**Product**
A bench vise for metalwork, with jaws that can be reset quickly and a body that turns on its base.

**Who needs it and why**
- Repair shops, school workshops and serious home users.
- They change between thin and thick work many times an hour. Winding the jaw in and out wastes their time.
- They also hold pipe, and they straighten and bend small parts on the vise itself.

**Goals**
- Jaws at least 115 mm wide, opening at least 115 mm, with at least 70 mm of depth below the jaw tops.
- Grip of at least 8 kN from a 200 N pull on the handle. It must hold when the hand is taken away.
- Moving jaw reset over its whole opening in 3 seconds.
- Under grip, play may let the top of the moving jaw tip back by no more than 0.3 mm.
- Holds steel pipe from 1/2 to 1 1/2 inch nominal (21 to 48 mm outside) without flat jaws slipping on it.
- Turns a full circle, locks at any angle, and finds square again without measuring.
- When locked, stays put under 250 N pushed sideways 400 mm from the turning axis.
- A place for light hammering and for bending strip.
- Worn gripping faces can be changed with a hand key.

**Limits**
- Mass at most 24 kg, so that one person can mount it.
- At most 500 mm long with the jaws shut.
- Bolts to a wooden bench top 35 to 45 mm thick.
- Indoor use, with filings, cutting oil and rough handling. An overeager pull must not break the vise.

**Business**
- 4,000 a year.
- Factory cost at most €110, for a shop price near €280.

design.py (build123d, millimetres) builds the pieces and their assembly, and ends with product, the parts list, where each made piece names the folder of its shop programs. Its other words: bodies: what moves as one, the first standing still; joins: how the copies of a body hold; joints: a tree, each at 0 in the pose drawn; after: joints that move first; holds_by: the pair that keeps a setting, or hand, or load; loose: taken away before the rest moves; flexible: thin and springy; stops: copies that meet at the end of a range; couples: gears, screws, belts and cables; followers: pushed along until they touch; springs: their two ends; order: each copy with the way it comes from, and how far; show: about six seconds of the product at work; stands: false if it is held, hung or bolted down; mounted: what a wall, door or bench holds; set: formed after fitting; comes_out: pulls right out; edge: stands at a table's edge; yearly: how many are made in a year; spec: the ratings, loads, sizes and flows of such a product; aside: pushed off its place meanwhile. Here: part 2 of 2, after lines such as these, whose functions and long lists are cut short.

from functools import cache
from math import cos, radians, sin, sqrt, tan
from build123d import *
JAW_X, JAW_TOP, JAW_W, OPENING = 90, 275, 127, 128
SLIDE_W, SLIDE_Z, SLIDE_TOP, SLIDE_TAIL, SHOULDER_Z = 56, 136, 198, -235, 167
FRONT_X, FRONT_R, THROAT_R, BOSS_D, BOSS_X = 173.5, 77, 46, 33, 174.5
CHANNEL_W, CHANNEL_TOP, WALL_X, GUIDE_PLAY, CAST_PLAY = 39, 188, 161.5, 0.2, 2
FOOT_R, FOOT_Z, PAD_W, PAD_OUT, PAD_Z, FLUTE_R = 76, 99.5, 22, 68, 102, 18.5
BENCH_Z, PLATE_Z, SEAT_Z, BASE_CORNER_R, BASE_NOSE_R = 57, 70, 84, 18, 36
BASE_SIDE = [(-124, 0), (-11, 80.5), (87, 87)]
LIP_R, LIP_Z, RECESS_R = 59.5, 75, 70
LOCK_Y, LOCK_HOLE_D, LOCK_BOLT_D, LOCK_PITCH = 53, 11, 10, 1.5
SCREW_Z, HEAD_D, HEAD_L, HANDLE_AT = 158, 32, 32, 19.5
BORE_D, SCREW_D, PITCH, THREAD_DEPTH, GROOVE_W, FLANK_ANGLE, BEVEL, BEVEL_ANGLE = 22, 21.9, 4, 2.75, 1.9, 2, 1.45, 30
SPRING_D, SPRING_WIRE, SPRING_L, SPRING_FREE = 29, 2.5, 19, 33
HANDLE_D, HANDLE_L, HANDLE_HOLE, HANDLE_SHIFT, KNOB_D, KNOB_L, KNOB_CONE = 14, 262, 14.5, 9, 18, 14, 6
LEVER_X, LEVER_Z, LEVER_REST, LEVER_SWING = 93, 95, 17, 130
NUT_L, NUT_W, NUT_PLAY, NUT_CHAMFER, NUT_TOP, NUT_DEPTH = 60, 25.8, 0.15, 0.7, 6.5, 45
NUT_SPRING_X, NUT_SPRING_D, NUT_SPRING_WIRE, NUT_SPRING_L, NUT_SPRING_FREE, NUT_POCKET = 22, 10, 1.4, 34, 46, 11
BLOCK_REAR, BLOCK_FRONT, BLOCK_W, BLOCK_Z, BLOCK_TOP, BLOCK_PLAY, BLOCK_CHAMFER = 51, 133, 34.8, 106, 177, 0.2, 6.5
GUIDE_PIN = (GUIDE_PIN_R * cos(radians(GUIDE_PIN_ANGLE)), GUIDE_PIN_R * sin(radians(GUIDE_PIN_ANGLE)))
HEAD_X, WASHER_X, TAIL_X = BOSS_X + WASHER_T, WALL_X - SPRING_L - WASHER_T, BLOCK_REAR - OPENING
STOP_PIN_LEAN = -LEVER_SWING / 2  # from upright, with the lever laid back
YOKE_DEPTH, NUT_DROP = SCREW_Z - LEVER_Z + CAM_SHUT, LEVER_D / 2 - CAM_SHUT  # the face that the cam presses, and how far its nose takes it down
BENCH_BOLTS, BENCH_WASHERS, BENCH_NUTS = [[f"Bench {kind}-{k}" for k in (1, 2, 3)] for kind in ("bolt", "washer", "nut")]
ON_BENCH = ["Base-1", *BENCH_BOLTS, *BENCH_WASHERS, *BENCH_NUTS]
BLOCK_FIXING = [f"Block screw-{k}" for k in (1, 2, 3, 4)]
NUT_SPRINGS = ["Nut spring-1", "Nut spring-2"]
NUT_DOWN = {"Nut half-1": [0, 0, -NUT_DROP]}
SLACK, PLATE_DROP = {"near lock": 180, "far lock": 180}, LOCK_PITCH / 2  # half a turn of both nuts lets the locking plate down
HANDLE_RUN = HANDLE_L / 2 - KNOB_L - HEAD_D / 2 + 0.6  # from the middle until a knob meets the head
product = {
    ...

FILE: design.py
    "bodies": {
        "base": ON_BENCH,
        "body": ["Body-1", "Centre pin-1", "Jaw insert-1", "Insert screw-1", "Insert screw-2", "Pipe jaw-1", "Pipe jaw screw-1",
                 "Nut block-1", "Spring plate-1", *BLOCK_FIXING, "Lever stop-1"],
        "plate": ["Locking plate-1", "Lock bolt-1", "Lock bolt-2"],
        "near lock nut": ["Lock nut-1"],
        "far lock nut": ["Lock nut-2"],
        "guide pin": ["Guide pin-1"],
        "jaw": ["Front jaw-1", "Jaw insert-2", "Insert screw-3", "Insert screw-4", "Pipe jaw-2", "Pipe jaw screw-2"],
        # The spring and the two washers lie loose on the screw and need not turn with it
        "screw": ["Lead screw-1", "Screw spring-1", "Washer-1", "Washer-2", "Circlip-1", "Stop washer-1", "Stop screw-1"],
        "handle": ["Handle-1"],
        "lever": ["Release lever-1", "Lever pin-1"],
        "nut": ["Nut half-1"],
    },
    "joins": [
        *[[pin, "Body-1", "press"] for pin in ("Centre pin-1", "Lever stop-1")],
        ["Lever pin-1", "Release lever-1", "press"], ["Circlip-1", "Lead screw-1", "snap"],
    ],

    "joints": [
        {"name": "swivel", "type": "hinge", "on": "base", "moves": "body", "at": [0, 0, SEAT_Z], "axis": [0, 0, 1],
         "after": SLACK, "holds_by": ["Locking plate-1", "Base-1"]},
        # With the nuts slacker still, the plate sinks on until its bolts' heads lie on the bench
        {"name": "plate", "type": "slide", "on": "body", "moves": "plate", "at": [0, 0, LIP_Z], "axis": [0, 0, -1], "range": [0, PLATE_DROP],
         "after": SLACK, "holds_by": ["Lock nut-1", "Body-1"]},
        *[{"name": f"{name} lock", "type": "screw", "on": "plate", "moves": f"{name} lock nut", "at": [0, y, PAD_Z], "axis": [0, 0, 1],
           "pitch": LOCK_PITCH, "range": [0, 9 * 360], "comes_out": True} for name, y in (("near", -LOCK_Y), ("far", LOCK_Y))],
        {"name": "guide pin", "type": "slide", "on": "body", "moves": "guide pin", "at": [*GUIDE_PIN, LIP_Z], "axis": [0, 0, 1], "range": [0, PAD_Z - LIP_Z],
         "loose": True},
        {"name": "jaw", "type": "slide", "on": "body", "moves": "jaw", "at": [JAW_X, 0, SLIDE_Z], "axis": [1, 0, 0], "range": [0, OPENING]},
        # Slack, the spring presses the screw's head and its washer on the boss; under load the thread locks itself too
        {"name": "screw", "type": "hinge", "on": "jaw", "moves": "screw", "at": [BOSS_X, 0, SCREW_Z], "axis": [1, 0, 0], "range": [0, 360 * OPENING / PITCH],
         "holds_by": ["Washer-2", "Front jaw-1"]},
        {"name": "handle", "type": "slide", "on": "screw", "moves": "handle", "at": [HEAD_X + HANDLE_AT, 0, SCREW_Z], "axis": [0, 1, 0],
         "range": [-HANDLE_RUN - HANDLE_SHIFT, HANDLE_RUN - HANDLE_SHIFT], "holds_by": "hand"},
        {"name": "release", "type": "hinge", "on": "body", "moves": "lever", "at": [LEVER_X, 0, LEVER_Z], "axis": [0, 1, 0], "range": [0, LEVER_SWING],
         "holds_by": ["Release lever-1", "Nut half-1"]},
        # If it lands on the crests, the lever still goes home, and the springs lift the nut in within a turn of the handle
        {"name": "nut", "type": "slide", "on": "body", "moves": "nut", "at": [LEVER_X + NUT_L / 2, 0, SLIDE_Z], "axis": [0, 0, -1], "range": [0, NUT_DROP]},
    ],
    "stops": [
        {"joint": "jaw", "at": 0, "between": ["Jaw insert-2", "Jaw insert-1"]},
        {"joint": "jaw", "at": OPENING, "between": ["Stop washer-1", "Nut block-1"]},
        *[{"joint": "release", "at": at, "between": ["Lever pin-1", "Lever stop-1"]} for at in (0, LEVER_SWING)],
        {"joint": "plate", "at": 0, "between": ["Locking plate-1", "Base-1"]},
        {"joint": "plate", "at": PLATE_DROP, "between": ["Lock nut-1", "Body-1"]},
    ],
    # The nut drives the jaw only while the lever is laid back; with it thrown, the jaw slides through its whole range by hand
    "couples": [{"follows": "jaw", "drive": "screw", "ratio": PITCH / 360, "between": ["Nut half-1", "Lead screw-1"]}],
    "followers": [{"joint": "nut", "between": ["Nut half-1", "Release lever-1"], "toward": -1}],
    "springs": [
        *[{"copy": copy, "from": ["body", [LEVER_X + x, 0, BLOCK_Z]], "to": ["nut", [LEVER_X + x, 0, BLOCK_Z + NUT_SPRING_L]]}
          for copy, x in zip(NUT_SPRINGS, (-NUT_SPRING_X, NUT_SPRING_X))],
        {"copy": "Screw spring-1", "from": ["screw", [WALL_X - SPRING_L, 0, SCREW_Z]], "to": ["jaw", [WALL_X, 0, SCREW_Z]]},
    ],
    "order": [
        {"put": ["Body-1"]},
        {"put": ["Centre pin-1"], "from": [0, 0, -1], "travel": 20},
        {"put": ["Lever stop-1"], "from": [0, 1, 0], "travel": 15},
        {"put": ["Pipe jaw-1"], "from": [1, 0, 0], "travel": 40},
        {"put": ["Pipe jaw screw-1"], "from": [0, -1, 0], "travel": 70},
        {"put": ["Jaw insert-1"], "from": [1, 0, 0], "travel": 20},
        {"put": ["Insert screw-1", "Insert screw-2"], "from": [1, 0, 0], "travel": 30},
        {"put": ["Nut block-1"], "from": [0, 0, -1], "travel": 100},
        {"put": ["Nut half-1"], "from": [0, 0, -1], "travel": 80},
        {"put": NUT_SPRINGS, "from": [0, 0, -1], "travel": 60},
        {"put": ["Spring plate-1"], "from": [0, 0, -1], "travel": 30},
        {"put": BLOCK_FIXING, "from": [0, 0, -1], "travel": 45},
        {"put": ["Release lever-1"], "from": [0, -1, 0], "travel": 130, "aside": NUT_DOWN},  # the nut is pressed down from above
        {"put": ["Lever pin-1"], "from": [sin(radians(STOP_PIN_LEAN)), 0, cos(radians(STOP_PIN_LEAN))], "travel": 25},
        {"group": "screw", "steps": [
            {"put": ["Lead screw-1"]},
            {"put": ["Handle-1"], "from": [0, 1, 0], "travel": 200},
            {"put": ["Washer-2"], "from": [-1, 0, 0], "travel": 260}]},
        {"group": "slide", "steps": [
            {"put": ["Front jaw-1"]},
            {"put": ["Pipe jaw-2"], "from": [-1, 0, 0], "travel": 40},
            {"put": ["Pipe jaw screw-2"], "from": [0, -1, 0], "travel": 70},
            {"put": ["Jaw insert-2"], "from": [-1, 0, 0], "travel": 20},
            {"put": ["Insert screw-3", "Insert screw-4"], "from": [-1, 0, 0], "travel": 30},
            {"put": ["Screw spring-1"], "from": [0, 0, -1], "travel": 45},
            {"put": ["Washer-1"], "from": [0, 0, -1], "travel": 45},
            {"put": ["@screw"], "from": [1, 0, 0], "travel": 260},
            {"put": ["Circlip-1"], "from": [-1, 0, 0], "travel": 230}]},  # with the washer held back against its spring
        # With the lever thrown the slide goes in whole, and it comes out so once the stop screw is undone
        {"put": ["@slide"], "from": [1, 0, 0], "travel": 400, "aside": NUT_DOWN},
        {"put": ["Stop washer-1"], "from": [-1, 0, 0], "travel": 180},
        {"put": ["Stop screw-1"], "from": [-1, 0, 0], "travel": 180},
        {"group": "base", "steps": [{"put": ["Base-1"]}, {"put": BENCH_BOLTS, "from": [0, 0, 1], "travel": 75}]},
        {"put": ["@base"], "from": [0, 0, -1], "travel": 30},
        {"group": "plate", "steps": [{"put": ["Locking plate-1"]}, {"put": ["Lock bolt-1", "Lock bolt-2"], "from": [0, 0, -1], "travel": 55}]},
        {"put": ["@plate"], "from": [0, 0, -1], "travel": 65},
        {"put": ["Lock nut-1", "Lock nut-2"], "from": [0, 0, 1], "travel": 20},
        {"put": ["Guide pin-1"], "from": [0, 0, 1], "travel": 35},
        {"put": BENCH_WASHERS, "from": [0, 0, -1], "travel": 25},
        {"put": BENCH_NUTS, "from": [0, 0, -1], "travel": 25},
    ],
    "show": [
        {"move": {"screw": 16 * 360}, "seconds": 2.4},
        {"move": {"release": LEVER_SWING}, "seconds": 0.6},
        {"move": {"release": 0}, "seconds": 0.6},
        {"move": {"screw": 0}, "seconds": 2.4},
    ],
    "spec": {
        "work": [{"drive": "screw", "by": "arm", "out": "jaw", "travel": OPENING, "newtons": 8000}],
        "loads": [{"joint": "screw", "newton_metres": 45}, {"joint": "jaw", "newtons": 13000}, {"joint": "release", "newtons": 200}],
        "size": [444, None, None], "grams": 21000,
    },
    "stands": False,
    "mounted": ON_BENCH,
    "edge": [1, 0, BASE_SIDE[-1][0] + 3],
}
